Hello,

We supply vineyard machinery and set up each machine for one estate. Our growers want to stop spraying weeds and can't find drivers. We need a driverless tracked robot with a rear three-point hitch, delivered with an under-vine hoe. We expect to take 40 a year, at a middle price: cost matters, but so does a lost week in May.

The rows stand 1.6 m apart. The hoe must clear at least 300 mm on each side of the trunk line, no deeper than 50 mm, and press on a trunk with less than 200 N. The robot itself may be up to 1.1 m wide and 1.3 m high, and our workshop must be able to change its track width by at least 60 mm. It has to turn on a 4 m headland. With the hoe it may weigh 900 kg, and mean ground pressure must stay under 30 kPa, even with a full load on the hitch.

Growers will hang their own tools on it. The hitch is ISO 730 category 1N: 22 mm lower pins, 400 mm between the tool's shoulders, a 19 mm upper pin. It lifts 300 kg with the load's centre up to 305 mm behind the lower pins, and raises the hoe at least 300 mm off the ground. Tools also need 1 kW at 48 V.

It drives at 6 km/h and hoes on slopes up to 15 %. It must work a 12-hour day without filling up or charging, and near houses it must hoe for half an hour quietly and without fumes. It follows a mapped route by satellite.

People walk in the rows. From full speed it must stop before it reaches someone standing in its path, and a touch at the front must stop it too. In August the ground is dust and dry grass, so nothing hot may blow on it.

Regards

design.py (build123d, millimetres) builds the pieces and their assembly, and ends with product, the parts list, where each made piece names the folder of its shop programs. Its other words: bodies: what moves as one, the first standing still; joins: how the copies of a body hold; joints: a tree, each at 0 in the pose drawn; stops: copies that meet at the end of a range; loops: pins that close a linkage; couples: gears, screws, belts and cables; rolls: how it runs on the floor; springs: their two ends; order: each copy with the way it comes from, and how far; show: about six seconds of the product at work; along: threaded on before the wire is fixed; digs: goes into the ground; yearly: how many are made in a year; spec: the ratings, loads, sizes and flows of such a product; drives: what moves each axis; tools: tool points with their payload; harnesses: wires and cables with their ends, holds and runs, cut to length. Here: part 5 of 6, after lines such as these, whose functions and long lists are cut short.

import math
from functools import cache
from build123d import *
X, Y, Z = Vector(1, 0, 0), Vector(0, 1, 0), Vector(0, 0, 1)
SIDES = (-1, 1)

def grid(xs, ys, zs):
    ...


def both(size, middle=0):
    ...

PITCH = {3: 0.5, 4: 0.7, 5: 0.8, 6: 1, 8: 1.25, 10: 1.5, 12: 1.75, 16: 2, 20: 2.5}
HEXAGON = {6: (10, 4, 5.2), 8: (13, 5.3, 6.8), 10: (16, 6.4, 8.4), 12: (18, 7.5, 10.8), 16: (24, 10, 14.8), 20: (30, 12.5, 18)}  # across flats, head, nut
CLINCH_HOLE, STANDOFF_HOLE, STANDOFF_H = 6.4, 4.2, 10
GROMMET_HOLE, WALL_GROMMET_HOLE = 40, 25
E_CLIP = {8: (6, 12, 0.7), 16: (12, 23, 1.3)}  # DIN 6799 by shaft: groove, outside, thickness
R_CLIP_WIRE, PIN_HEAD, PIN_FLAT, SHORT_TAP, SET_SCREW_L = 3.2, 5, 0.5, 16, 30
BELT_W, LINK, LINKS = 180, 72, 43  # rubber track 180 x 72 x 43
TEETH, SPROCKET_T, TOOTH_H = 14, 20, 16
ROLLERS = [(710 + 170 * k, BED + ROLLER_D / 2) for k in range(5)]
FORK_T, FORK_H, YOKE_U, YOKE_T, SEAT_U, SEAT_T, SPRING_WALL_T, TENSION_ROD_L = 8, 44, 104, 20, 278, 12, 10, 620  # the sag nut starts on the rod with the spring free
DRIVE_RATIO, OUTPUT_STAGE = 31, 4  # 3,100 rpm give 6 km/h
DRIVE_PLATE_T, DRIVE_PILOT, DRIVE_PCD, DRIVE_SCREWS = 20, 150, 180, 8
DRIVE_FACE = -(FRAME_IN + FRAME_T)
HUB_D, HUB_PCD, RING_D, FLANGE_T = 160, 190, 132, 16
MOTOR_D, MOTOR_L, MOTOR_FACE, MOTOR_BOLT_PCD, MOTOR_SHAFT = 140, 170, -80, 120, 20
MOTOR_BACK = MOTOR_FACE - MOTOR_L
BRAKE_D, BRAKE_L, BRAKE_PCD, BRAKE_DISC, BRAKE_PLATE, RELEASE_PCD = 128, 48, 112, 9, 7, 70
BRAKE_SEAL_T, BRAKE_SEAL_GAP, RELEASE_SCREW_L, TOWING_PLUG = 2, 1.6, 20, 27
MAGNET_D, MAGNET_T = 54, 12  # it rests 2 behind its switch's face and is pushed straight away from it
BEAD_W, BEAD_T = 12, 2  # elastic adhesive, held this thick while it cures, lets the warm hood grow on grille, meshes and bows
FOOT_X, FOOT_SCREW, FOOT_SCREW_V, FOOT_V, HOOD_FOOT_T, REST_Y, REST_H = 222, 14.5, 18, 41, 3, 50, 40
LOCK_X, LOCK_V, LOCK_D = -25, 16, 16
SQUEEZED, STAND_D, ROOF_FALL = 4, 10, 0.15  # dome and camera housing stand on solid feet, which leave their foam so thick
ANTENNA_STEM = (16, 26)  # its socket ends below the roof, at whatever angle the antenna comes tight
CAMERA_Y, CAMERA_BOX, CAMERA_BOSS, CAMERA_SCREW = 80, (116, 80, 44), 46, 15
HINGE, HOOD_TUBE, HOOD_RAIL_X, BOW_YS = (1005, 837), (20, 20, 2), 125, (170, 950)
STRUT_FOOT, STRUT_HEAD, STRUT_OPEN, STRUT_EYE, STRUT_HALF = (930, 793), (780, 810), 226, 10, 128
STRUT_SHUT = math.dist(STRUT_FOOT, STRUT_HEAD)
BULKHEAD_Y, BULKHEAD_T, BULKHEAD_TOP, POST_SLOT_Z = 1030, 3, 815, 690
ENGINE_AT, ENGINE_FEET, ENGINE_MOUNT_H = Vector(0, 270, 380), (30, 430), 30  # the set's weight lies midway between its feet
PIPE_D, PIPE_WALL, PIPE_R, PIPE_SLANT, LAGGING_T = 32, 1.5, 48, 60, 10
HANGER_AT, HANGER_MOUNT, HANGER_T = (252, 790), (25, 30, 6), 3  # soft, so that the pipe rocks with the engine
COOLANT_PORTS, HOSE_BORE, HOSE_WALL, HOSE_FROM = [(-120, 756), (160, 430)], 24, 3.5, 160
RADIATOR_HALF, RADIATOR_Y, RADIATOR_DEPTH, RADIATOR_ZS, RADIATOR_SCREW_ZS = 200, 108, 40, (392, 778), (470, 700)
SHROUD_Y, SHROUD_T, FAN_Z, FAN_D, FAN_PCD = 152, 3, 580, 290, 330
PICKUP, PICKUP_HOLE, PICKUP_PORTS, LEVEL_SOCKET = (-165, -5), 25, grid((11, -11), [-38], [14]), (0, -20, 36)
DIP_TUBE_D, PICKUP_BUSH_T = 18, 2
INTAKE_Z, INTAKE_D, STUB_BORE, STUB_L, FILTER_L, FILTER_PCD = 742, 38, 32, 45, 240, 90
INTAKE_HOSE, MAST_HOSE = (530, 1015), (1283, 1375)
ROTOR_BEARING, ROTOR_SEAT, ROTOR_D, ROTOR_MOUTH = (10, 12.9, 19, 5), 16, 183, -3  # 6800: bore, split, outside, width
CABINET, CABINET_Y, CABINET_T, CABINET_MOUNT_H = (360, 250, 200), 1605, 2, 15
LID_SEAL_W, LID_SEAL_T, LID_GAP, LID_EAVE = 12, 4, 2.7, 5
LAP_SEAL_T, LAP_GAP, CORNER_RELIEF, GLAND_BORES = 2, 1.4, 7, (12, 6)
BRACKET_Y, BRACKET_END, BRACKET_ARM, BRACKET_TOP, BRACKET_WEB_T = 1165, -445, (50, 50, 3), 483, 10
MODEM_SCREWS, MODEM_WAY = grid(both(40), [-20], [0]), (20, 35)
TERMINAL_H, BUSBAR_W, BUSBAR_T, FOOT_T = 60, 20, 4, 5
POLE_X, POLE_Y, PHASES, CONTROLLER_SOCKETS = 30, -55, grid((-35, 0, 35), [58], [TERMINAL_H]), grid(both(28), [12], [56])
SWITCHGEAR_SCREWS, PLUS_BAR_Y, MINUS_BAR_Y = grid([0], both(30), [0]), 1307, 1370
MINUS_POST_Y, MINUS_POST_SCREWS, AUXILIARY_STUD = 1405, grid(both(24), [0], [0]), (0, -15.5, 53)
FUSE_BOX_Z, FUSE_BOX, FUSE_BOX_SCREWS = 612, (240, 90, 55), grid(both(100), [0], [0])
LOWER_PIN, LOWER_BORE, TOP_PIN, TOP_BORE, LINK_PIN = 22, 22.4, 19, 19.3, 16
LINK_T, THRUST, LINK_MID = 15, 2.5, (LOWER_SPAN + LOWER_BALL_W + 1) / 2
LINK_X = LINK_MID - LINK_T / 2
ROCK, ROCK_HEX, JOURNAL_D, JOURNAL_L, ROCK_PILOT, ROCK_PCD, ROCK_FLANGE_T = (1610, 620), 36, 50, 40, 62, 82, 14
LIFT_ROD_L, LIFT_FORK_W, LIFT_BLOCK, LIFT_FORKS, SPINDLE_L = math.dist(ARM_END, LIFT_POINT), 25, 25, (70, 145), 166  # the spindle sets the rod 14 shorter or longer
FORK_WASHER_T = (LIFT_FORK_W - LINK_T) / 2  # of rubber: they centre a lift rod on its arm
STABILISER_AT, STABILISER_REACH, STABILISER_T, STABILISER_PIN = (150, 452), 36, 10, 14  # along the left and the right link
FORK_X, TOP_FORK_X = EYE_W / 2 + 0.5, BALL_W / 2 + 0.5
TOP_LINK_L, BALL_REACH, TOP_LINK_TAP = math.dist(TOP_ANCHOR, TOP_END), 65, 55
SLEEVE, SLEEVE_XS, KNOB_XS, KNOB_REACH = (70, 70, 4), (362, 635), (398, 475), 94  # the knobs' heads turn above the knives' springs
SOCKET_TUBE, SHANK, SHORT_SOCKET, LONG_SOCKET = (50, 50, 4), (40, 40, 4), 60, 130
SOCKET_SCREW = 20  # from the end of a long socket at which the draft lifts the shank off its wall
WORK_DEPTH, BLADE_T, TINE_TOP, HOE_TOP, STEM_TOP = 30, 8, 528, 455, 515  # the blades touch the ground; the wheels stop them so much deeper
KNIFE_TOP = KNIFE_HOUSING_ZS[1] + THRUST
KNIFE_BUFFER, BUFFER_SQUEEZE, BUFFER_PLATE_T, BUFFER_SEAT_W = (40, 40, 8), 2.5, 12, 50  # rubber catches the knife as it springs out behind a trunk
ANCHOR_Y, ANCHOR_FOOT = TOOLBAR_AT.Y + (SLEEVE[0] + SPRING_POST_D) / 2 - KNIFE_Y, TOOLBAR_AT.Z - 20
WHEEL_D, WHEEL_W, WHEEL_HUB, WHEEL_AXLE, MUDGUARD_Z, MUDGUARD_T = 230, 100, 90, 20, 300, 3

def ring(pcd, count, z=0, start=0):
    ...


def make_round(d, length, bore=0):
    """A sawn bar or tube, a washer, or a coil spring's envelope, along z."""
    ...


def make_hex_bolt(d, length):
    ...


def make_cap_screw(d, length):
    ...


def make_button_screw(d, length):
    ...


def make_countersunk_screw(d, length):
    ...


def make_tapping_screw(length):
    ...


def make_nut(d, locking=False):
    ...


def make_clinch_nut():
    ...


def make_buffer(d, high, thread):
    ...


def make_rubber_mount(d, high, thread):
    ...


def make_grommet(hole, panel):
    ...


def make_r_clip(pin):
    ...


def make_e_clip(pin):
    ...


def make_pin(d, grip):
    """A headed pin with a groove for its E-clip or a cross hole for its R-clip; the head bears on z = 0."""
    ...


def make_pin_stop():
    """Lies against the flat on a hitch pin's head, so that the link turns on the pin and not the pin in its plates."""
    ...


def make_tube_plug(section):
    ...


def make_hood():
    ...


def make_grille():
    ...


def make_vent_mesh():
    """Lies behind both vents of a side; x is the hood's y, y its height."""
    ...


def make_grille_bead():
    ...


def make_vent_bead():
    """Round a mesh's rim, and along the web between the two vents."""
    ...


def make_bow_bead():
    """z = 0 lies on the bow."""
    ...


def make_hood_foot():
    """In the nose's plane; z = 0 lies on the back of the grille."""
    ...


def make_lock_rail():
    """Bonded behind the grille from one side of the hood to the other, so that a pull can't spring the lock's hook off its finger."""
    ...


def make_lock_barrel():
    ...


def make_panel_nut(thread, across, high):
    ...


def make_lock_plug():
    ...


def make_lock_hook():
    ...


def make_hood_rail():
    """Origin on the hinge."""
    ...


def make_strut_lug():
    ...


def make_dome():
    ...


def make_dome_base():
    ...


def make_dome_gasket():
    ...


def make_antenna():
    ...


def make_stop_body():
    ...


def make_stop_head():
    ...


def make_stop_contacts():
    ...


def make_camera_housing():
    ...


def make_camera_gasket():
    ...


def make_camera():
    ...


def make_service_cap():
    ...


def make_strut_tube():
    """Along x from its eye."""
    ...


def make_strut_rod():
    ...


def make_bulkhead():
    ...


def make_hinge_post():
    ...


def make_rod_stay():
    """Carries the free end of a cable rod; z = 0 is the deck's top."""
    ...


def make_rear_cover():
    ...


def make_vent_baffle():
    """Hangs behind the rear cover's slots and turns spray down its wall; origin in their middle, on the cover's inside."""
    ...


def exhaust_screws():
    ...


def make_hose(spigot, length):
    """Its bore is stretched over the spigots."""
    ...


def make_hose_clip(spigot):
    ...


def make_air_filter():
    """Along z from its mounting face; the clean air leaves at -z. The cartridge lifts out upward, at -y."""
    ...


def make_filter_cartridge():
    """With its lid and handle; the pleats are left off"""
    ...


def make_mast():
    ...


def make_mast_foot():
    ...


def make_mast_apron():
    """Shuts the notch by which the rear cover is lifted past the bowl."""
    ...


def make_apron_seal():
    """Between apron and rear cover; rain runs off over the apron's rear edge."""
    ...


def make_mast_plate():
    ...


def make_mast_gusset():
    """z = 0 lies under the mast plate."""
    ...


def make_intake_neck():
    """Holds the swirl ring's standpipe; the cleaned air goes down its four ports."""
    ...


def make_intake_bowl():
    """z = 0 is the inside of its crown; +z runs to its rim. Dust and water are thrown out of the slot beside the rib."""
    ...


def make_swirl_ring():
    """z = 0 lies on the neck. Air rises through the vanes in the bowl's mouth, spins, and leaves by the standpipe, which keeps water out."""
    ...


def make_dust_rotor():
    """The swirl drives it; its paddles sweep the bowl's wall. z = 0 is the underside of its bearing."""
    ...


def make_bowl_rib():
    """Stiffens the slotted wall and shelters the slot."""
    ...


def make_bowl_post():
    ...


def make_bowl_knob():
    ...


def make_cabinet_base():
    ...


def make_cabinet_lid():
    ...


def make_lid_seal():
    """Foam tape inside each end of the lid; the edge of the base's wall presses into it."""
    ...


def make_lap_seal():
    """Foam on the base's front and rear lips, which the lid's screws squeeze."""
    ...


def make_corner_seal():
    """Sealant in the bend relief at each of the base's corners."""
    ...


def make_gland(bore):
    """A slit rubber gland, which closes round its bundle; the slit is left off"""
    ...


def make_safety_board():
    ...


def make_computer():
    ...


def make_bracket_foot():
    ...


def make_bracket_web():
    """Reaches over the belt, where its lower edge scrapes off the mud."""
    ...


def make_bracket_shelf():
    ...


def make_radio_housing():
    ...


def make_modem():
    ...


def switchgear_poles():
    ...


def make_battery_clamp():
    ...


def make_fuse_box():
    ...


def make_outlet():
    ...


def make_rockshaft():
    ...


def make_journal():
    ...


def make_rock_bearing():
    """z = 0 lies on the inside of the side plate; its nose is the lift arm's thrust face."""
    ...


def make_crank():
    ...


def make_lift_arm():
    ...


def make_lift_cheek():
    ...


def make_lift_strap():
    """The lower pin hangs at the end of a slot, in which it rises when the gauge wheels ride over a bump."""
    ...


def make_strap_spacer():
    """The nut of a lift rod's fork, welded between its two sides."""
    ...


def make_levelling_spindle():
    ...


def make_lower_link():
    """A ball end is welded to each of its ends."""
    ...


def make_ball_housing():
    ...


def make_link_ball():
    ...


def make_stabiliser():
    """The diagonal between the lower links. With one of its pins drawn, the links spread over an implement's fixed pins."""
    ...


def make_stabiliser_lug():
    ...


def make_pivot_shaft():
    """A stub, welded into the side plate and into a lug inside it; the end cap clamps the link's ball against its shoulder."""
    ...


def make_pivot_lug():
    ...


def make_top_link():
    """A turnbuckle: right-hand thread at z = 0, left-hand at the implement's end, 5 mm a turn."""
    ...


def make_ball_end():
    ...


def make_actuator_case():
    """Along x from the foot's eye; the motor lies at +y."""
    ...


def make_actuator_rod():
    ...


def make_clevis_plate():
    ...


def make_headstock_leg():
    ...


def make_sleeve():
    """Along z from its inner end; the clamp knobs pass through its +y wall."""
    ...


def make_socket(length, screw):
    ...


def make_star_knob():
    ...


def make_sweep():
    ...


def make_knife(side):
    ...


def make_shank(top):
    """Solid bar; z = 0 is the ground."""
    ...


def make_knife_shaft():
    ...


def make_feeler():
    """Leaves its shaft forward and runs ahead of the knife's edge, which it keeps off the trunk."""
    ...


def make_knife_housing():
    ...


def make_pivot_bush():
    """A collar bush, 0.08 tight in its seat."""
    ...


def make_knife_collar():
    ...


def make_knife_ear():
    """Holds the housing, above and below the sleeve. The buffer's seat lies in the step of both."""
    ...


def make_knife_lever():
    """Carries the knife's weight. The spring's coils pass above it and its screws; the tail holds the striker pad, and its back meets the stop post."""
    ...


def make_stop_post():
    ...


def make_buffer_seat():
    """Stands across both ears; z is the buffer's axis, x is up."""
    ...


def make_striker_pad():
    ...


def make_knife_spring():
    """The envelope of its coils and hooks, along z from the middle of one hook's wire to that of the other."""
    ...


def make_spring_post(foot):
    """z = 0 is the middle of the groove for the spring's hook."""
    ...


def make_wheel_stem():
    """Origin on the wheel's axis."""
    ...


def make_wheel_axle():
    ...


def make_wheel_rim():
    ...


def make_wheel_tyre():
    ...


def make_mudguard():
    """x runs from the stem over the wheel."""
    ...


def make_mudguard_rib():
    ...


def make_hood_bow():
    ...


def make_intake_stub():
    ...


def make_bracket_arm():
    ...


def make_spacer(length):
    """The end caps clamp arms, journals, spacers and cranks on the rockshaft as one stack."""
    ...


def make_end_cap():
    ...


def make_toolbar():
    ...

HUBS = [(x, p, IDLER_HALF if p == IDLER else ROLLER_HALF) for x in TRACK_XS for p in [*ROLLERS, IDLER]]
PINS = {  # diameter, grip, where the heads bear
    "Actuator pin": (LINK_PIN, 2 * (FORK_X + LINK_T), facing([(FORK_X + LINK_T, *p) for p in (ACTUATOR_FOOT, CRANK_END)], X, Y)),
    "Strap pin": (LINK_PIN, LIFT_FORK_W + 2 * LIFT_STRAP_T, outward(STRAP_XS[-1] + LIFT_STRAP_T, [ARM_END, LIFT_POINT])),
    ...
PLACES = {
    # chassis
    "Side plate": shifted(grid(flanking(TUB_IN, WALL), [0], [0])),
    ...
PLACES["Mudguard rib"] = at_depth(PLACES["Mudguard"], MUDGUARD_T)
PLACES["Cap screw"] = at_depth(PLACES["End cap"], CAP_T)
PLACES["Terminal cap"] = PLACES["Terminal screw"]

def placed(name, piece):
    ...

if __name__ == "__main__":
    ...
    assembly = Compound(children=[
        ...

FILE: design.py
        *placed("Battery clamp", make_battery_clamp()),  # Battery clamp
        *placed("Battery clamp screw", make_hex_bolt(8, 180)),  # Battery clamp screw
        *placed("Bulkhead", make_bulkhead()),  # Bulkhead
        *placed("Hinge post", make_hinge_post()),  # Hinge post
        *placed("Rod stay", make_rod_stay()),  # Rod stay
        *placed("Stay screw", make_cap_screw(6, 20)),  # Stay screw
        *placed("Bulkhead screw", make_hex_bolt(6, 12)),  # Bulkhead screw
        *placed("Bulkhead grommet", make_grommet(GROMMET_HOLE, BULKHEAD_T)),  # Bulkhead grommet
        *placed("Fuse box", make_fuse_box()),  # Fuse box
        *placed("Air filter", make_air_filter()),  # Air filter
        *placed("Filter cartridge", make_filter_cartridge()),  # Filter cartridge
        *placed("Filter screw", make_button_screw(6, 12)),  # Filter screw
        *placed("Intake hose", make_hose(INTAKE_D, INTAKE_HOSE[1] - INTAKE_HOSE[0])),  # Intake hose
        *placed("Mast hose", make_hose(INTAKE_D, MAST_HOSE[1] - MAST_HOSE[0])),  # Mast hose
        *placed("Air hose clip", make_hose_clip(INTAKE_D)),  # Air hose clip
        *placed("Rear cover", make_rear_cover()),  # Rear cover
        *placed("Vent baffle", make_vent_baffle()),  # Vent baffle
        *placed("Cover screw", make_button_screw(6, 12)),  # Cover screw
        *placed("Implement socket", make_outlet()),  # Implement socket
        *placed("Socket screw", make_cap_screw(5, 12)),  # Socket screw

        *placed("Mast foot", make_mast_foot()),  # Mast foot
        *placed("Mast screw", make_hex_bolt(6, 12)),  # Mast screw
        *placed("Mast", make_mast()),  # Mast
        *placed("Intake stub", make_intake_stub()),  # Intake stub
        *placed("Mast apron", make_mast_apron()),  # Mast apron
        *placed("Apron seal", make_apron_seal()),  # Apron seal
        *placed("Mast plate", make_mast_plate()),  # Mast plate
        *placed("Mast gusset", make_mast_gusset()),  # Mast gusset
        *placed("Intake neck", make_intake_neck()),  # Intake neck
        *placed("Neck screw", make_hex_bolt(6, 20)),  # Neck screw
        *placed("Bowl post", make_bowl_post()),  # Bowl post
        *placed("Post screw", make_cap_screw(6, 25)),  # Post screw
        *placed("Swirl ring", make_swirl_ring()),  # Swirl ring
        *placed("Dust rotor", make_dust_rotor()),  # Dust rotor
        *placed("Rotor inner ring", make_round(ROTOR_BEARING[1], ROTOR_BEARING[3], ROTOR_BEARING[0])),  # Rotor inner ring
        *placed("Rotor outer ring", make_round(*ROTOR_BEARING[2:], ROTOR_BEARING[1] + 0.4)),  # Rotor outer ring
        *placed("Intake bowl", make_intake_bowl()),  # Intake bowl
        *placed("Bowl rib", make_bowl_rib()),  # Bowl rib
        *placed("Bowl knob", make_bowl_knob()),  # Bowl knob
        *placed("Cabinet mount", make_rubber_mount(20, CABINET_MOUNT_H, 6)),  # Cabinet mount
        *placed("Cabinet base", make_cabinet_base()),  # Cabinet base
        *placed("Cabinet screw", make_button_screw(6, 8)),  # Cabinet screw
        *placed("Cabinet grommet", make_gland(GLAND_BORES[0])),  # Cabinet grommet
        *placed("Cabinet gland", make_gland(GLAND_BORES[1])),  # Cabinet gland
        *placed("Clinch nut", make_clinch_nut()),  # Clinch nut
        *placed("Standoff", make_round(STANDOFF_HOLE, STANDOFF_H, 3)),  # Standoff
        *placed("Safety board", make_safety_board()),  # Safety board
        *placed("Board screw", make_cap_screw(3, 6)),  # Board screw
        *placed("Computer", make_computer()),  # Computer
        *placed("Computer screw", make_cap_screw(5, 8)),  # Computer screw
        *placed("Cabinet lid", make_cabinet_lid()),  # Cabinet lid
        *placed("Lid seal", make_lid_seal()),  # Lid seal
        *placed("Lap seal", make_lap_seal()),  # Lap seal
        *placed("Corner seal", make_corner_seal()),  # Corner seal
        *placed("Lid screw", make_button_screw(5, 8)),  # Lid screw
        *placed("Bracket foot", make_bracket_foot()),  # Bracket foot
        *placed("Bracket web", make_bracket_web()),  # Bracket web
        *placed("Bracket arm", make_bracket_arm()),  # Bracket arm
        *placed("Bracket plug", make_tube_plug(BRACKET_ARM)),  # Bracket plug
        *placed("Bracket shelf", make_bracket_shelf()),  # Bracket shelf
        *placed("Bracket screw", make_hex_bolt(6, 12)),  # Bracket screw
        *placed("Radio housing", make_radio_housing()),  # Radio housing
        *placed("Housing screw", make_tapping_screw(19)),  # Housing screw
        *placed("Modem", make_modem()),  # Modem
        *placed("Modem screw", make_cap_screw(5, 12)),  # Modem screw
        *placed("Hood", make_hood()),  # Hood
        *placed("Hood rail", make_hood_rail()),  # Hood rail
        *placed("Hood bow", make_hood_bow()),  # Hood bow
        *placed("Strut lug", make_strut_lug()),  # Strut lug
        *placed("Gas spring tube", make_strut_tube()),  # Gas spring tube
        *placed("Gas spring rod", make_strut_rod()),  # Gas spring rod
        *placed("Grille", make_grille()),  # Grille
        *placed("Vent mesh", make_vent_mesh()),  # Vent mesh
        *placed("Grille bead", make_grille_bead()),  # Grille bead
        *placed("Vent bead", make_vent_bead()),  # Vent bead
        *placed("Bow bead", make_bow_bead()),  # Bow bead
        *placed("Hood foot", make_hood_foot()),  # Hood foot
        *placed("Lock rail", make_lock_rail()),  # Lock rail
        *placed("Grille screw", make_button_screw(6, 16)),  # Grille screw
        *placed("Grille nut", make_nut(6, locking=True)),  # Grille nut
        *placed("Hood rest", make_buffer(30, REST_H, 8)),  # Hood rest
        *placed("Lock barrel", make_lock_barrel()),  # Lock barrel
        *placed("Lock nut", make_panel_nut(LOCK_D, 20, 4)),  # Lock nut
        *placed("Lock plug", make_lock_plug()),  # Lock plug
        *placed("Lock hook", make_lock_hook()),  # Lock hook
        *placed("Dome gasket", make_dome_gasket()),  # Dome gasket
        *placed("Dome spacer", make_round(STAND_D, SQUEEZED, 5.3)),  # Dome spacer
        *placed("Dome base", make_dome_base()),  # Dome base
        *placed("Antenna", make_antenna()),  # Antenna
        *placed("Dome", make_dome()),  # Dome
        *placed("Dome screw", make_button_screw(5, 16)),  # Dome screw
        *placed("Stop button body", make_stop_body()),  # Stop button body
        *placed("Stop button head", make_stop_head()),  # Stop button head
        *placed("Stop button nut", make_panel_nut(22, 27, 6)),  # Stop button nut
        *placed("Stop button contacts", make_stop_contacts()),  # Stop button contacts
        *placed("Camera", make_camera()),  # Camera
        *placed("Camera screw", make_cap_screw(4, 10)),  # Camera screw
        *placed("Camera gasket", make_camera_gasket()),  # Camera gasket
        *placed("Camera housing", make_camera_housing()),  # Camera housing
        *placed("Camera window", make_round(28, 2)),  # Camera window
        *placed("Camera housing screw", make_tapping_screw(19)),  # Camera housing screw
        *placed("Service cap", make_service_cap()),  # Service cap
        *placed("Rock bearing", make_rock_bearing()),  # Rock bearing
        *placed("Rock bearing screw", make_cap_screw(6, 20)),  # Rock bearing screw
        *placed("Rockshaft", make_rockshaft()),  # Rockshaft
        *placed("Journal", make_journal()),  # Journal
        *placed("Rock spacer", make_spacer(LINK_X - JOURNAL_L - FORK_X - LINK_T)),  # Rock spacer
        *placed("Crank spacer", make_spacer(2 * FORK_X)),  # Crank spacer
        *placed("Crank", make_crank()),  # Crank
        *placed("Lift arm", make_lift_arm()),  # Lift arm
        *placed("End cap", make_end_cap()),  # End cap
        *placed("Cap screw", make_hex_bolt(12, 25)),  # Cap screw
        *placed("Actuator case", make_actuator_case()),  # Actuator case
        *placed("Actuator rod", make_actuator_rod()),  # Actuator rod
        *placed("Pivot shaft", make_pivot_shaft()),  # Pivot shaft
        *placed("Pivot lug", make_pivot_lug()),  # Pivot lug
        *placed("Lower link", make_lower_link()),  # Lower link
        *placed("Ball housing", make_ball_housing()),  # Ball housing
        *placed("Link ball", make_link_ball()),  # Link ball
        *placed("Stabiliser", make_stabiliser()),  # Stabiliser
        *placed("Stabiliser lug", make_stabiliser_lug()),  # Stabiliser lug
        *placed("Lift strap", make_lift_strap()),  # Lift strap
        *placed("Strap spacer", make_strap_spacer()),  # Strap spacer
        *placed("Lift cheek", make_lift_cheek()),  # Lift cheek
        *placed("Cheek spacer", make_strap_spacer()),  # Cheek spacer
        *placed("Levelling spindle", make_levelling_spindle()),  # Levelling spindle
        *placed("Levelling nut", make_nut(16)),  # Levelling nut
        *placed("Fork washer", make_round(30, FORK_WASHER_T, LINK_PIN)),  # Fork washer
        *placed("Top link", make_top_link()),  # Top link
        *placed("Ball end", make_ball_end()),  # Ball end
        *placed("Top link nut", make_nut(20)),  # Top link nut
        *placed("Left-hand ball end", make_ball_end()),  # Left-hand ball end
        *placed("Left-hand nut", make_nut(20)),  # Left-hand nut
        *placed("Toolbar", make_toolbar()),  # Toolbar
        *placed("Clevis plate", make_clevis_plate()),  # Clevis plate
        *placed("Headstock leg", make_headstock_leg()),  # Headstock leg
        *placed("Sleeve", make_sleeve()),  # Sleeve
        *placed("Short socket", make_socket(SHORT_SOCKET, SHORT_SOCKET / 2)),  # Short socket
        *placed("Long socket", make_socket(LONG_SOCKET, SOCKET_SCREW)),  # Long socket
        *placed("Weld nut", make_nut(12)),  # Weld nut
        *placed("Shank screw", make_hex_bolt(12, SET_SCREW_L)),  # Shank screw
        *placed("Shank lock nut", make_nut(12)),  # Shank lock nut
        *placed("Star knob", make_star_knob()),  # Star knob
        *placed("Tine shank", make_shank(TINE_TOP)),  # Tine shank
        *placed("Hoe shank", make_shank(HOE_TOP)),  # Hoe shank
        *placed("Sweep", make_sweep()),  # Sweep
        *placed("Left knife", make_knife(-1)),  # Left knife
        *placed("Right knife", make_knife(1)),  # Right knife
        *placed("Blade screw", make_countersunk_screw(8, 25)),  # Blade screw
        *placed("Knife ear", make_knife_ear()),  # Knife ear
        *placed("Knife housing", make_knife_housing()),  # Knife housing
        *placed("Pivot bush", make_pivot_bush()),  # Pivot bush
        *placed("Knife shaft", make_knife_shaft()),  # Knife shaft
        *placed("Knife collar", make_knife_collar()),  # Knife collar
        *placed("Feeler", make_feeler()),  # Feeler
        *placed("Knife lever", make_knife_lever()),  # Knife lever
        *placed("Lever screw", make_cap_screw(8, 25)),  # Lever screw
        *placed("Stop post", make_stop_post()),  # Stop post
        *placed("Buffer seat", make_buffer_seat()),  # Buffer seat
        *placed("Knife buffer", make_buffer(*KNIFE_BUFFER)),  # Knife buffer
        *placed("Striker pad", make_striker_pad()),  # Striker pad
        *placed("Spring post", make_spring_post(KNIFE_TOP)),  # Spring post
        *placed("Anchor post", make_spring_post(ANCHOR_FOOT)),  # Anchor post
        *placed("Knife spring", make_knife_spring()),  # Knife spring
        *placed("Wheel stem", make_wheel_stem()),  # Wheel stem
        *placed("Wheel axle", make_wheel_axle()),  # Wheel axle
        *placed("Wheel rim", make_wheel_rim()),  # Wheel rim
        *placed("Wheel tyre", make_wheel_tyre()),  # Wheel tyre
        *placed("Mudguard", make_mudguard()),  # Mudguard
        *placed("Mudguard rib", make_mudguard_rib()),  # Mudguard rib
        *placed("Actuator pin", make_pin(*PINS["Actuator pin"][:2])),  # Actuator pin
        *placed("Actuator pin clip", make_e_clip(LINK_PIN)),  # Actuator pin clip
        *placed("Strap pin", make_pin(*PINS["Strap pin"][:2])),  # Strap pin
        *placed("Strap pin clip", make_e_clip(LINK_PIN)),  # Strap pin clip
        *placed("Stabiliser pin", make_pin(*PINS["Stabiliser pin"][:2])),  # Stabiliser pin
        *placed("Stabiliser pin clip", make_r_clip(STABILISER_PIN)),  # Stabiliser pin clip
        *placed("Lower hitch pin", make_pin(*PINS["Lower hitch pin"][:2])),  # Lower hitch pin
        *placed("Lower hitch pin clip", make_r_clip(LOWER_PIN)),  # Lower hitch pin clip
        *placed("Top hitch pin", make_pin(*PINS["Top hitch pin"][:2])),  # Top hitch pin
        *placed("Top hitch pin clip", make_r_clip(TOP_PIN)),  # Top hitch pin clip
        *placed("Pin stop", make_pin_stop()),  # Pin stop
        *placed("Hinge pin", make_pin(*PINS["Hinge pin"][:2])),  # Hinge pin
        *placed("Hinge pin clip", make_e_clip(8)),  # Hinge pin clip
        *placed("Strut pin", make_pin(*PINS["Strut pin"][:2])),  # Strut pin
        *placed("Strut pin clip", make_e_clip(8)),  # Strut pin clip
        *placed("Bumper pin", make_pin(*PINS["Bumper pin"][:2])),  # Bumper pin
        *placed("Bumper pin clip", make_e_clip(8)),  # Bumper pin clip
    ])


# ================================================================ the product
S235, S355, C45, ALLOY, WEAR, STAINLESS = "mild steel S235", "structural steel S355", "steel C45", "alloy steel 42CrMo4", "wear steel 450 HB", "stainless steel 304"
ALUMINIUM, SHEET_ALUMINIUM, SOFT_ALUMINIUM, BRONZE = "aluminium 6061-T6", "aluminium 5052-H32", "aluminium 1050-H14", "phosphor bronze"
DARK, BLACK, SLATE, NAVY, GREY, LIGHT_GREY, RED, ZINC = "#202124 paint", "#0e0f13 paint", "#3f414c paint", "#1c2638 paint", "#77726e paint", "#9a9896 paint", "#c8453c paint", "zinc steel"
WHEEL_DRIVE = f"two-stage planetary wheel drive gearbox {DRIVE_RATIO}:1, 600 N m, with main bearing, lip seal, towing disconnect and 0.3 l of oil"
MOTOR = "brushless traction motor 48 V 3 kW, 3100 rpm, 9.5 N m rated, 18 N m peak, Hall encoder, IP67"
BRAKE = "spring-applied disc brake 16 N m, 48 V 30 W, bore 20, with a sealed M8 socket"
GENERATING_SET = "two-cylinder diesel engine 10 kW with 48 V permanent-magnet generator and CAN-regulated rectifier"
FAN = "axial radiator fan 290 mm, 12 V 100 W"
ACTUATOR = "electric linear actuator 48 V 14 A, 10000 N, 25 mm/s, stroke 200, self-locking, with end switches, position sensor and CAN driver"
GAS_SPRING = f"hood gas strut, rod 8, tube 18, {STRUT_OPEN} between its eyes, 400 N"  # the pair gives 42 N m against the shut hood's 72, and 69 against the open hood's 55
STOP_BUTTON = "emergency stop button 22 mm, 40 mm head, yellow collar, twist release, 2 NC"
HOOD_ADHESIVE = f"black elastic polyurethane adhesive, on primer, {BEAD_T} mm thick"
HOOD_LOCK = "quarter-turn latch 16 mm with hook cam"
AIR_FILTER = "in-line dry air filter with a top-loading cartridge, 38 mm ports"
LOWER_BALL_END = "weld-on lower link ball end, ISO 730 category 1"
GAUGE_WHEEL = f"gauge wheel {WHEEL_D} x {WHEEL_W}, semi-pneumatic tyre, bushed hub, bore {WHEEL_AXLE}"


def tapped(d, points, way, depth, pitch=None):
    return [{"male": False, "d": d, "pitch": pitch or PITCH[d], "from": Vector(p), "to": Vector(p) + way * depth} for p in points]


def threaded(d, start, end, pitch=None, way=Z):
    return [{"male": True, "d": d, "pitch": pitch or PITCH[d], "from": way * start, "to": way * end}]


def left_hand(threads):
    return [thread | {"left": True} for thread in threads]


def made(name, material, finish, threads=None):
    return {name: {"folder": name.lower().replace(" ", "_"), "material": material, "finish": finish, **({"threads": threads} if threads else {})}}


def stock(size):
    return {"bought": size}


def unit(sold_as, material, finish, grams, threads=None):
    return {"bought": sold_as, "material": material, "finish": finish, "grams": grams, **({"threads": threads} if threads else {})}


def rubber(sold_as, grams):
    return unit(sold_as, "rubber", "black rubber", grams) | {"flexible": True}


def rubber_mount(d, high, thread):
    threads = threaded(thread, 0, -2 * thread) + tapped(thread, [(0, 0, high)], -Z, thread + 3)
    return unit(f"anti-vibration mount {d} x {high} M{thread}, stud and tapped hole", "steel with bonded NR", "black", round(d * d * high / 550), threads)


def silicone_mount(d, high, thread):
    threads = threaded(thread, 0, -2 * thread) + threaded(thread, high, high + 2 * thread)
    return unit(f"anti-vibration mount {d} x {high} M{thread}, two studs, for 200 C", "steel with bonded silicone", "black", round(d * d * high / 550), threads)


def hose_clip(spigot):
    return unit(f"worm-drive hose clip DIN3017 for a {spigot + 2 * HOSE_WALL:g} mm hose", "stainless steel", "steel", 0.3 * spigot + 10)


def e_clip(pin):
    return stock(f"DIN6799 {E_CLIP[pin][0]}")


def r_clip(pin):
    return unit(f"R-clip {R_CLIP_WIRE} mm, for a {pin} mm pin, DIN11024, zinc-plated", "spring steel", ZINC, pin / 2) | {"flexible": True}


# Screws in tapped holes are set with medium thread locker; bushes and pins are greased.
# Sawn ends, and the cut edges that are neither chamfered nor tumbled, are dressed by hand before coating.
PIECES = {
    **made("Side plate", S355, DARK),
    **made("Floor", S235, DARK),
    **made("Cross beam", S355, DARK),
    **made("Clamp pad", S355, GREY),
    "Clamp screw": stock("ISO4017 M12x35"),
    **made("Ledge", S355, DARK),
    **made("Front plate", S355, DARK),
    **made("Nose shelf", S355, DARK),
    **made("Deck rail", S235, DARK),
    **made("Tower top", S355, DARK),
    **made("Tower lid", S235, DARK),
    "Tower lid screw": stock("ISO7380 M6x10"),
    **made("Top beam", S355, DARK),
    **made("Top link lug", S355, DARK),
    **made("Actuator lug", S355, DARK),
    **made("Cable bar", S235, DARK),
    **made("Tie tab", S235, DARK),
    **made("Front guard", S235, BLACK),
    "Guard screw": stock("ISO4017 M6x10"),
    "Wall grommet": rubber("rubber grommet for a 25 mm hole, 6 mm panel", 5),
    **made("Nose weight", S235, DARK),
    "Nose weight screw": stock("ISO4017 M8x70"),
    **made("Bumper guide", S355, DARK),
    "Guide bush": unit("polymer sleeve bearing with collar, 16/18 x 17", "filled pa6 with solid lubricant", "dark grey plastic", 1.6),
    **made("Bumper bar", S235, SLATE),
    "Bumper plug": unit("square tube plug 35 x 35 x 2", "LDPE", "black plastic", 8),
    **made("Bumper rod", STAINLESS, "steel"),
    "Bumper spacer": unit("spacer 14 x 8.2 x 7", "PA6", "black plastic", 0.8),
    **made("Bumper spring", STAINLESS, "steel"),
    "Switch magnet": unit(f"coded ring magnet in a steel pot, {MAGNET_D} x {MAGNET_T}", "steel", "red plastic", 170),
    "Magnet screw": stock("ISO4762 M8x25"),
    "Bumper switch": unit("magnetic safety switch, 2 NC reed contacts, 24 V 0.5 A, assured on at 4 mm and off at 14 mm, IP67", "PA6", "red plastic", 40),
    "Switch screw": stock("ISO4762 M4x18"),
    "Radar": unit("safety radar sensor, field 1 m deep and 1.4 m wide, two relay outputs, 12 V 3 W, IP67", "PBT-GF30", "black plastic", 110),
    "Radar screw": stock("ISO4762 M5x16"),
    **made("Frame wall", S355, DARK),
    **made("Frame top", S355, DARK),
    **made("Spring wall", S355, DARK),
    **made("Drive plate", S355, DARK),
    **made("Support beam", S355, DARK),
    **made("Roller", C45, DARK),
    **made("Roller axle", C45, "steel"),
    "Roller screw": stock("ISO4017 M12x30"),
    **made("Idler", "ductile iron", DARK),
    **made("Idler axle", C45, "steel"),
    "Bearing inner ring": stock("BEARING 6205"),
    "Bearing outer ring": stock("BEARING 6205"),
    **made("Seal sleeve", STAINLESS, "steel"),
    "Shaft seal": unit("rotary shaft seal 35 x 52 x 7, type AS, nbr", "rubber", "black rubber", 17.9),
    **made("Fork arm", S355, DARK),
    **made("Fork yoke", S355, DARK),
    **made("Slide shoe", BRONZE, "bronze"),
    "Idler screw": stock("ISO4017 M12x45"),
    "Tension rod": stock(f"ROD M20x{TENSION_ROD_L}"),
    "Tension nut": stock("ISO4032 M20"),
    **made("Spring seat", C45, ZINC),
    **made("Recoil spring", "spring steel", BLACK),
    "Sag nut": stock("ISO7040 M20"),
    "Track belt": unit(f"rubber track belt {BELT_W} x {LINK} x {LINKS}, steel cords and core bars", "rubber", "#26262a rubber", 25000),
    "Drive spindle": unit(WHEEL_DRIVE, "ductile iron", DARK, 7200, tapped(10, ring(DRIVE_PCD, DRIVE_SCREWS, DRIVE_FACE), Z, FLANGE_T) + tapped(8, ring(MOTOR_BOLT_PCD, 2, MOTOR_FACE, 90), Z, 24)),
    "Drive hub": unit(WHEEL_DRIVE, "steel", DARK, 7300, tapped(10, ring(HUB_PCD, DRIVE_SCREWS, -SPROCKET_T / 2), -Z, FLANGE_T)),
    "Towing plug": unit(WHEEL_DRIVE, "steel", ZINC, 90),
    "Drive carrier": unit(WHEEL_DRIVE, "steel", "steel", 1400),
    "Drive sun": unit(WHEEL_DRIVE, "steel", "steel", 300),
    "Drive main bearing": unit(WHEEL_DRIVE, "bearing steel", "steel", 1500),
    "Drive lip seal": unit(WHEEL_DRIVE, "rubber", "black rubber", 110),
    "Drive screw": stock("ISO4762 M10x35"),
    **made("Sprocket", WEAR, DARK),
    "Sprocket screw": stock("ISO4762 M10x35"),
    "Motor housing": unit(MOTOR, "aluminium", "aluminium", 3900, tapped(6, ring(BRAKE_PCD, 3, MOTOR_BACK), Z, 16)),
    "Motor stator": unit(MOTOR, "electrical steel and copper", "copper", 4900),
    "Motor bearing": unit(MOTOR, "bearing steel", "steel", 105),
    "Motor rotor": unit(MOTOR, "steel", "steel", 3100),
    "Motor bolt": stock("ISO4762 M8x180"),
    "Brake body": unit(BRAKE, "mild steel S235", ZINC, 2350, tapped(5, ring(RELEASE_PCD, 2, BRAKE_L), -Z, 22)),
    "Brake disc": unit(BRAKE, "steel hub, aluminium disc with linings", "black linings", 255),
    "Brake screw": stock("ISO4762 M6x50"),
    **made("Brake rim gasket", "rubber NBR", "black rubber"),
    **made("Brake end gasket", "rubber NBR", "black rubber"),
    **made("Brake cover", SOFT_ALUMINIUM, "aluminium"),
    "Release screw": stock(f"ISO4762 M5x{RELEASE_SCREW_L}"),
    "Engine mount": rubber_mount(40, ENGINE_MOUNT_H, 8),
    "Engine": unit(GENERATING_SET, "cast iron", "#46525e paint", 62000, tapped(8, exhaust_screws(), -Y, 18)),
    "Generator": unit(GENERATING_SET, "aluminium, steel and copper", "aluminium", 32000),
    "Engine screw": stock("ISO4017 M8x20"),
    "Silencer": unit(f"exhaust silencer for a 10 kW diesel and a {PIPE_D} mm tail pipe", STAINLESS, "steel", 1350),
    "Exhaust screw": stock("ISO4017 M8x20"),
    **made("Tail pipe", STAINLESS, "steel"),
    "Pipe lagging": unit(f"foil-faced exhaust insulation sleeve, bore {PIPE_D}, wall {LAGGING_T}, for 550 C", "glass-fibre felt", "steel", 180),
    "Spark arrester": unit(f"weld-on spark arrester with clean-out plug, for a {PIPE_D} mm pipe", STAINLESS, "steel", 280),
    **made("Pipe hanger", STAINLESS, "steel"),
    "Hanger mount": silicone_mount(*HANGER_MOUNT),
    "Hanger nut": stock("ISO7040 M6"),
    "Radiator": unit("coolant radiator 400 x 386 x 40 with pressure cap", "aluminium", BLACK, 4200, [t for side in SIDES for t in tapped(6, grid([side * RADIATOR_HALF], [0], RADIATOR_SCREW_ZS), X * -side, 14)]),
    "Radiator screw": stock("ISO4017 M6x12"),
    **made("Shroud", S235, BLACK),
    "Shroud screw": stock("ISO4017 M6x10"),
    "Fan frame": unit(FAN, "PA6-GF30", "black plastic", 1300, tapped(6, ring(FAN_PCD, 4, start=45), Z, 14)),
    "Fan wheel": unit(FAN, "PA6-GF30", "black plastic", 250),
    "Fan screw": stock("ISO7380 M6x12"),
    "Coolant hose": rubber("EPDM coolant hose elbow, 90 degrees, bore 24", 110),
    "Coolant clip": hose_clip(HOSE_BORE),
    "Battery": unit("LiFePO4 battery pack 51.2 V 80 Ah in a steel case, with protection board (BMS) on CAN, shunt, thermistors, 250 A fuse, and a fused charge port behind its own contactor", "steel", "#27456e paint", 48000),
    "Battery screw": stock("ISO4762 M8x16"),
    **made("Tank", "HDPE", "black plastic"),
    "Filler cap": rubber("vented NBR expanding fuel cap, 44 mm", 70),
    "Fuel pickup": unit("tank unit with dip tube, return and resistive level sender", "PA6-GF30", "black plastic", 165),
    "Pickup bush": rubber(f"NBR tank bush for a {PICKUP_HOLE} mm hole and an {DIP_TUBE_D} mm tube", 5),
    **made("Tank strap", STAINLESS, "steel"),
    "Strap screw": stock("ISO4017 M6x12"),
    **made("Tank pad", "rubber NBR", "black rubber"),
    **made("Heat shield", SHEET_ALUMINIUM, "aluminium"),
    "Shield screw": stock("ISO4762 M6x10"),
    **made("Deck", ALUMINIUM, "aluminium"),
    "Deck screw": stock("ISO4762 M6x20"),
    "Deck grommet": rubber("rubber grommet for a 40 mm hole, 8 mm panel", 10),
    "Motor controller": unit("brushless motor controller 48 V, 90 A rated, 200 A peak, with precharge from its key input, safe enable, CAN and brake output, IP65", "aluminium", "black plastic", 1700, tapped(8, grid(both(POLE_X), [POLE_Y], [TERMINAL_H]), -Z, 16)),
    "Contactor": unit("DC contactor 48 V 250 A with a mirror contact, coil 12 V 0.5 A", "PBT-GF30", "black plastic", 450, tapped(8, switchgear_poles(), -Z, 16)),
    "Main fuse": unit("fuse holder 58 V with a 200 A main fuse and a 50 A auxiliary fuse", "PBT-GF30", "black plastic", 160, tapped(8, switchgear_poles(), -Z, 16)),
    "Isolator": unit("battery isolator switch 48 V 250 A", "PBT-GF30", "red plastic", 300, tapped(8, switchgear_poles()[:1], -Z, 16)),
    "Minus post": unit("insulated busbar block, three M8 terminals, 250 A", "PBT-GF30", "black plastic", 220, tapped(8, [(0, MINUS_BAR_Y - MINUS_POST_Y, TERMINAL_H)], -Z, 16)),
    "Converter": unit("DC/DC converter 48 V to 13.8 V, 25 A, IP67", "aluminium", "aluminium", 550),
    "Unit screw": stock("ISO4762 M6x12"),
    **made("Plus bar", "copper", "red paint"),
    **made("Minus bar", "copper", "black paint"),
    **made("Link bar", "copper", "red paint"),
    "Terminal screw": stock("ISO4017 M8x16"),
    "Terminal cap": rubber("insulating cap for an M8 hexagon head", 2),
    "Starter battery": unit("AGM lead starter battery 12 V 20 Ah", "PP", "dark grey plastic", 6300),
    **made("Battery frame", S235, ZINC),
    **made("Battery clamp", S235, ZINC),
    "Battery clamp screw": stock("ISO4017 M8x180"),
    **made("Bulkhead", S235, DARK),
    **made("Hinge post", S355, DARK),
    **made("Rod stay", S235, DARK),
    "Stay screw": stock("ISO4762 M6x20"),
    "Bulkhead screw": stock("ISO4017 M6x12"),
    "Bulkhead grommet": rubber("rubber grommet for a 40 mm hole, 3 mm panel", 7),
    "Fuse box": unit("sealed CAN fuse and relay box, two CAN ports, 12 V and 48 V sections, fuses 5 to 25 A", "PBT-GF30", "black plastic", 900, tapped(6, FUSE_BOX_SCREWS, Z, 14)),
    "Air filter": unit(AIR_FILTER, "PP", "black plastic", 650, tapped(6, ring(FILTER_PCD, 2), Z, 14)),
    "Filter cartridge": unit(AIR_FILTER, "PP", "dark grey plastic", 250),
    "Filter screw": stock("ISO7380 M6x12"),
    "Intake hose": rubber("EPDM air hose, bore 38, long", 330),
    "Mast hose": rubber("EPDM air hose, bore 38, short", 90),
    "Air hose clip": hose_clip(INTAKE_D),
    **made("Rear cover", SHEET_ALUMINIUM, "white paint"),
    **made("Vent baffle", SHEET_ALUMINIUM, "aluminium"),
    "Cover screw": stock("ISO7380 M6x12"),
    "Implement socket": unit("implement power socket 48 V 40 A with sprung lid, IP67", "PA6", "black plastic", 160),
    "Socket screw": stock("ISO4762 M5x12"),
    **made("Mast foot", S235, NAVY),
    "Mast screw": stock("ISO4017 M6x12"),
    **made("Mast", S235, NAVY),
    **made("Intake stub", S235, NAVY),
    **made("Mast apron", S235, NAVY),
    **made("Apron seal", "foam", "black foam"),
    **made("Mast plate", S235, NAVY),
    **made("Mast gusset", S235, NAVY),
    **made("Intake neck", ALUMINIUM, "aluminium"),
    "Neck screw": stock("ISO4017 M6x20"),
    **made("Bowl post", ALUMINIUM, "aluminium"),
    "Post screw": stock("ISO4762 M6x25"),
    **made("Swirl ring", "PA12", "black plastic"),
    **made("Dust rotor", "PA12", "black plastic"),
    "Rotor inner ring": stock("BEARING 6800"),
    "Rotor outer ring": stock("BEARING 6800"),
    **made("Intake bowl", SOFT_ALUMINIUM, "aluminium"),
    **made("Bowl rib", SHEET_ALUMINIUM, "aluminium"),
    "Bowl knob": unit("flat hand knob 70, stud M6 x 14", "PA6", "black plastic", 45, threaded(6, 0, -14)),
    "Cabinet mount": rubber_mount(20, CABINET_MOUNT_H, 6),
    **made("Cabinet base", SHEET_ALUMINIUM, BLACK),
    "Cabinet screw": stock("ISO7380 M6x8"),
    "Cabinet grommet": rubber("slit sealing grommet for a 40 mm hole and cables of 12 to 14 mm, IP65", 16),
    "Cabinet gland": rubber("slit sealing grommet for a 40 mm hole and cables of 6 to 8 mm, IP65", 17),
    "Clinch nut": stock("CLINCH M5"),
    "Standoff": stock("STANDOFF M3x10"),
    **made("Safety board", "FR4", "green"),
    "Board screw": stock("ISO4762 M3x6"),
    "Computer": unit("fanless navigation computer with RTK receiver and inertial unit, 12 V 20 W", "aluminium", "aluminium", 900),
    "Computer screw": stock("ISO4762 M5x8"),
    **made("Cabinet lid", SHEET_ALUMINIUM, BLACK),
    "Lid seal": unit(f"self-adhesive EPDM foam tape {LID_SEAL_W} x {LID_SEAL_T}", "foam", "black foam", 4.5),
    **made("Lap seal", "foam", "black foam"),
    "Corner seal": rubber("polyurethane seam sealant", 0.9),
    "Lid screw": stock("ISO7380 M5x8"),
    **made("Bracket foot", S235, GREY),
    **made("Bracket web", S235, GREY),
    **made("Bracket arm", S235, GREY),
    "Bracket plug": unit("square tube plug 50 x 50 x 3", "LDPE", "grey plastic", 17),
    **made("Bracket shelf", S235, GREY),
    "Bracket screw": stock("ISO4017 M6x12"),
    **made("Radio housing", "PA12", "#d9d7d0 paint"),
    "Housing screw": stock("TAPPING 4.2x19"),
    "Modem": unit("4G modem with remote-control receiver, 12 V 5 W", "aluminium", "black plastic", 420, tapped(5, MODEM_SCREWS, Z, 10)),
    "Modem screw": stock("ISO4762 M5x12"),
    **made("Hood", "ASA", "white plastic"),
    **made("Hood rail", S235, BLACK),
    **made("Hood bow", S235, BLACK),
    **made("Strut lug", S235, BLACK),
    "Gas spring tube": unit(GAS_SPRING, "mild steel S235", "black paint", 105),
    "Gas spring rod": unit(GAS_SPRING, "steel C35", "chrome", 75),
    **made("Grille", SHEET_ALUMINIUM, BLACK),
    **made("Vent mesh", SHEET_ALUMINIUM, "#232325 paint"),
    **made("Hood foot", SHEET_ALUMINIUM, BLACK),
    **made("Lock rail", S235, BLACK),
    "Grille screw": stock("ISO7380 M6x16") | {"finish": ZINC},
    "Grille nut": stock("ISO7040 M6"),
    "Hood rest": unit(f"rubber buffer 30 x {REST_H} with an M8 stud", "rubber", "black rubber", 45, threaded(8, 0, -16)),
    "Lock barrel": unit(HOOD_LOCK, "zinc", "black paint", 20, threaded(LOCK_D, 0, -14, 1)),
    "Lock nut": unit(HOOD_LOCK, "steel", ZINC, 5, tapped(LOCK_D, [(0, 0, 0)], Z, 4, 1)),
    "Lock plug": unit(HOOD_LOCK, "zinc", "chrome", 10),
    "Lock hook": unit(HOOD_LOCK, "steel", ZINC, 22),
    **made("Dome gasket", "foam", "black foam"),
    "Dome spacer": unit("spacer 10 x 5.3 x 4", "aluminium", "aluminium", 0.6),
    **made("Dome base", ALUMINIUM, SLATE),
    "Antenna": unit("multi-band GNSS antenna, through-hole mount M16 with an SMA socket in its stem, 5 V", "ASA", "white plastic", 420, threaded(ANTENNA_STEM[0], 0, -ANTENNA_STEM[1])),
    **made("Dome", "ASA", "white plastic"),
    "Dome screw": stock("ISO7380 M5x16"),
    "Stop button body": unit(STOP_BUTTON, "pa6", "yellow plastic", 18, threaded(22, -13, -0.5, 1.5)),
    "Stop button head": unit(STOP_BUTTON, "pa6", "red plastic", 14),
    "Stop button nut": unit(STOP_BUTTON, "pa6", "grey plastic", 4, tapped(22, [(0, 0, 0)], Z, 6, 1.5)),
    "Stop button contacts": unit(STOP_BUTTON, "pa6", "grey plastic", 28),

    "Camera": unit("sealed camera module with coax power, 12 V 2 W", "aluminium", "black plastic", 120, tapped(4, grid(both(CAMERA_SCREW), [0], [0]), Z, 9)),
    "Camera screw": stock("ISO4762 M4x10"),
    **made("Camera gasket", "foam", "black foam"),
    **made("Camera housing", "PA12", "#0c0e14 plastic"),
    "Camera window": unit("glass disc 28 x 2", "glass", "clear", 3),
    "Camera housing screw": stock("TAPPING 4.2x19"),
    "Service cap": rubber("blind rubber grommet for a 110 mm hole, 4 mm panel", 85),
    **made("Rock bearing", BRONZE, "bronze"),
    "Rock bearing screw": stock("ISO4762 M6x20"),
    **made("Rockshaft", ALLOY, ZINC),
    **made("Journal", STAINLESS, "steel"),
    **made("Rock spacer", S235, DARK),
    **made("Crank spacer", S235, DARK),
    **made("Crank", ALLOY, DARK),
    **made("Lift arm", ALLOY, RED),
    **made("End cap", S235, ZINC),
    "Cap screw": stock("ISO4017 M12x25"),
    "Actuator case": unit(ACTUATOR, "aluminium and steel", "aluminium", 6000),
    "Actuator rod": unit(ACTUATOR, "stainless steel", "chrome", 1300),
    **made("Pivot shaft", S355, DARK),
    **made("Pivot lug", S355, DARK),
    **made("Lower link", S355, DARK),
    "Ball housing": unit(LOWER_BALL_END, S355, DARK, 400),
    "Link ball": unit(LOWER_BALL_END, "bearing steel", ZINC, 220),
    **made("Stabiliser", S355, DARK),
    **made("Stabiliser lug", S355, DARK),
    **made("Lift strap", S355, DARK),
    **made("Strap spacer", S235, DARK, tapped(16, [(0, 0, 0)], Z, LIFT_BLOCK)),
    **made("Lift cheek", S355, DARK),
    **made("Cheek spacer", S235, DARK, left_hand(tapped(16, [(0, 0, 0)], Z, LIFT_BLOCK))),
    "Levelling spindle": unit(f"turnbuckle spindle M16 x {SPINDLE_L}, left- and right-hand, with a hexagon", "steel", ZINC, 300, threaded(16, 12, SPINDLE_L / 2) + left_hand(threaded(16, -12, -SPINDLE_L / 2))),
    "Levelling nut": stock("ISO4032 M16"),
    "Fork washer": unit(f"NBR washer {LINK_PIN} x 30 x {FORK_WASHER_T:g}", "rubber", "black rubber", 3),
    **made("Top link", C45, ZINC, tapped(20, [(0, 0, 0)], Z, TOP_LINK_TAP) + left_hand(tapped(20, [(0, 0, TOP_LINK_L - 2 * BALL_REACH)], -Z, TOP_LINK_TAP))),
    "Ball end": unit("top link ball end, category 1, M20", "forged steel", ZINC, 600, threaded(20, 30, BALL_REACH + 40, way=X)),
    "Top link nut": stock("ISO4032 M20"),
    "Left-hand ball end": unit("top link ball end, category 1, M20 left-hand", "forged steel", ZINC, 600, left_hand(threaded(20, 30, BALL_REACH + 40, way=X))),
    "Left-hand nut": unit("hexagon nut M20 left-hand, zinc-plated", "steel", ZINC, 64, left_hand(tapped(20, [(0, 0, 0)], Z, HEXAGON[20][2]))),
    **made("Toolbar", S355, RED),
    **made("Clevis plate", S355, RED),
    **made("Headstock leg", S355, RED),
    **made("Sleeve", S355, RED),
    **made("Short socket", S355, RED),
    **made("Long socket", S355, RED),
    "Weld nut": unit("weld nut DIN929 M12, unplated", "mild steel S235", RED, 14, tapped(12, [(0, 0, 0)], Z, HEXAGON[12][2])),
    "Shank screw": stock(f"ISO4017 M12x{SET_SCREW_L}"),
    "Shank lock nut": stock("ISO4032 M12"),
    "Star knob": unit(f"star knob 66, steel stud M12 x {KNOB_REACH - 14}", "PA6", "#dcc41e plastic", 138, threaded(12, -14, -KNOB_REACH)),
    **made("Tine shank", S355, LIGHT_GREY),
    **made("Hoe shank", S355, RED),
    **made("Sweep", WEAR, DARK),
    **made("Left knife", WEAR, DARK),
    **made("Right knife", WEAR, DARK),
    "Blade screw": stock("ISO10642 M8x25"),
    **made("Knife ear", S355, RED),
    **made("Knife housing", S355, RED),
    **made("Pivot bush", BRONZE, "bronze"),
    **made("Knife shaft", S355, RED),
    **made("Knife collar", S355, RED),
    **made("Feeler", S355, RED),
    **made("Knife lever", S355, RED),
    "Lever screw": stock("ISO4762 M8x25"),
    **made("Stop post", S355, RED),
    **made("Buffer seat", S355, RED),
    "Knife buffer": unit("rubber buffer {} x {} with an M{} stud, NR of 55 Shore A".format(*KNIFE_BUFFER), "rubber", "black rubber", 80, threaded(KNIFE_BUFFER[2], 0, -2 * KNIFE_BUFFER[2])),
    **made("Striker pad", S355, RED),
    **made("Spring post", S355, RED),
    **made("Anchor post", S355, RED),
    **made("Knife spring", "spring steel", BLACK),
    **made("Wheel stem", S355, LIGHT_GREY),
    **made("Wheel axle", S355, LIGHT_GREY),
    "Wheel rim": unit(GAUGE_WHEEL, "mild steel S235", "grey paint", 1500),
    "Wheel tyre": unit(GAUGE_WHEEL, "rubber", "black rubber", 2200),
    **made("Mudguard", S235, BLACK),
    **made("Mudguard rib", S235, BLACK),
    **made("Actuator pin", ALLOY, ZINC),
    "Actuator pin clip": e_clip(LINK_PIN),
    **made("Strap pin", ALLOY, ZINC),
    "Strap pin clip": e_clip(LINK_PIN),
    "Stabiliser pin": unit("clevis pin ISO2341 B 14 x 28, zinc-plated", "steel", ZINC, 45),
    "Stabiliser pin clip": r_clip(STABILISER_PIN),
    **made("Lower hitch pin", ALLOY, ZINC),
    "Lower hitch pin clip": r_clip(LOWER_PIN),
    **made("Top hitch pin", ALLOY, ZINC),
    "Top hitch pin clip": r_clip(TOP_PIN),
    **made("Pin stop", S235, RED),
    "Hinge pin": unit("headed pin 8 x 31 with a groove for an E-clip, zinc-plated", "steel", ZINC, 16),
    "Hinge pin clip": e_clip(8),
    "Strut pin": unit("headed pin 8 x 21 with a groove for an E-clip, zinc-plated", "steel", ZINC, 13),
    "Strut pin clip": e_clip(8),
    "Bumper pin": unit("headed pin 8 x 39 with a groove for an E-clip, zinc-plated", "steel", ZINC, 20),
    "Bumper pin clip": e_clip(8),
    "Grille bead": rubber(f"{HOOD_ADHESIVE}, 26 ml", 31),
    "Vent bead": rubber(f"{HOOD_ADHESIVE}, 56 ml", 67),
    "Bow bead": rubber(f"{HOOD_ADHESIVE}, 6.5 ml", 8),
}


def every(*names):
    return [f"{name}-{k + 1}" for name in names for k in range(len(PLACES[name]))]


def share(k, of, *names):
    """The k-th of so many equal shares of each piece's copies."""
    return [copy for name in names for n, copy in enumerate(every(name)) if n * of // len(PLACES[name]) == k]


def on_side(k, *names):
    return share(k, 2, *names)


def numbers(name, *picked):
    return [f"{name}-{k}" for k in picked]


SIDE_NAMES = list(enumerate(("left", "right")))
PER_TRACK = len(ROLLERS) + 1
HUB_NAMES = [f"{side} {wheel}" for _, side in SIDE_NAMES for wheel in [*[f"roller {k + 1}" for k in range(len(ROLLERS))], "idler"]]
HUB_WHEELS = [copy for k in range(2) for copy in on_side(k, "Roller", "Idler")]
HUB_AXLES = [copy for k in range(2) for copy in on_side(k, "Roller axle", "Idler axle")]


def of_hub(n, *names):
    return share(n, len(HUBS), *names)


def pinned(name, *picked):
    return numbers(name, *picked) + numbers(f"{name} clip", *picked)


BODIES = {
    "chassis": every("Floor"),
    "bumper": every("Bumper bar", "Bumper plug"),
    "hood": every("Hood", "Hood rail", "Hood bow", "Strut lug", "Grille", "Vent mesh", "Hood foot", "Lock rail", "Grille screw", "Grille nut", "Lock barrel", "Lock nut", "Dome gasket", "Dome spacer", "Dome base",
                  "Antenna", "Dome", "Dome screw", "Stop button body", "Stop button nut", "Stop button contacts", "Camera", "Camera screw", "Camera gasket", "Camera housing",
                  "Camera window", "Camera housing screw", "Service cap", "Grille bead", "Vent bead", "Bow bead") + pinned("Strut pin", 3, 4),
    "hood latch": every("Lock plug", "Lock hook"),
    "dust rotor": every("Dust rotor", "Rotor outer ring"),
    "rockshaft": every("Rockshaft", "Journal", "Rock spacer", "Crank spacer", "Crank", "Lift arm") + share(0, 3, "End cap", "Cap screw") + pinned("Actuator pin", 2),
    "actuator": every("Actuator case"),
    "hitch": every("Actuator rod"),
    "top link": every("Top link", "Ball end", "Top link nut", "Left-hand ball end", "Left-hand nut"),
    "stabiliser": every("Stabiliser"),
    "implement": every("Toolbar", "Clevis plate", "Headstock leg", "Sleeve", "Short socket", "Long socket", "Weld nut", "Shank screw", "Shank lock nut", "Star knob", "Tine shank", "Hoe shank", "Sweep",
                       "Knife ear", "Knife housing", "Pivot bush", "Stop post", "Buffer seat", "Knife buffer", "Anchor post", "Knife spring", "Wheel stem", "Wheel axle", "Mudguard", "Mudguard rib")
    + every("Blade screw")[:8] + share(2, 3, "End cap", "Cap screw") + numbers("Link ball", 2, 4) + pinned("Lower hitch pin", 1, 2) + pinned("Top hitch pin", 2) + numbers("Pin stop", 1, 2, 4),
    **{name: [HUB_WHEELS[n], *of_hub(n, "Bearing outer ring", "Shaft seal")] for n, name in enumerate(HUB_NAMES)},
}
for k, side in SIDE_NAMES:
    BODIES |= {
        f"{side} track": on_side(k, "Sprocket", "Sprocket screw", "Drive hub", "Towing plug", "Drive main bearing", "Drive lip seal"),
        f"{side} carrier": on_side(k, "Drive carrier"),
        f"{side} bumper rod": on_side(k, "Bumper rod", "Bumper spacer", "Bumper spring", "Switch magnet", "Magnet screw") + pinned("Bumper pin", k + 1),
        f"{side} rotor": on_side(k, "Motor rotor", "Drive sun", "Brake disc"),
        f"{side} tensioner": on_side(k, "Fork arm", "Fork yoke", "Idler axle", "Slide shoe", "Idler screw", "Tension rod", "Tension nut", "Sag nut") + on_side(k, "Spring seat")[:1]
        + of_hub(PER_TRACK * k + len(ROLLERS), "Bearing inner ring", "Seal sleeve"),
        f"{side} lower link": on_side(k, "Lower link", "Ball housing", "Stabiliser lug") + pinned("Strap pin", 2 * k + 2) + pinned("Stabiliser pin", k + 1),
        f"{side} lift rod": on_side(k, "Lift strap", "Strap spacer", "Lift cheek", "Cheek spacer", "Levelling spindle", "Levelling nut", "Fork washer") + pinned("Strap pin", 2 * k + 1),
        f"{side} gauge wheel": on_side(k, "Wheel rim", "Wheel tyre"),
        f"{side} knife": on_side(k, "Knife shaft", "Knife collar", "Feeler", "Knife lever", "Lever screw", "Striker pad", "Spring post") + every(f"{side.title()} knife") + share(4 + k, 6, "Blade screw"),
        f"{side} strut rod": on_side(k, "Gas spring rod"),
        f"{side} strut": on_side(k, "Gas spring tube"),
        f"{side} stop button": on_side(k, "Stop button head"),
    }


def hinge(name, on, x, point, **more):
    return {"name": name, "type": "hinge", "on": on, "moves": name, "at": (x, *point), "axis": X, **more}


def slide(name, on, at, axis, travel, **more):
    return {"name": name, "type": "slide", "on": on, "moves": name, "at": at, "axis": axis, "range": travel, **more}


def heading(a, b):
    return Vector(0, b[0] - a[0], b[1] - a[1]).normalized()


def strut_angle(length):
    a, b = math.dist(HINGE, STRUT_FOOT), math.dist(HINGE, STRUT_HEAD)
    return math.degrees(math.acos((a * a + b * b - length ** 2) / (2 * a * b)))


HOOD_OPENS = math.floor(strut_angle(STRUT_OPEN) - strut_angle(STRUT_SHUT))
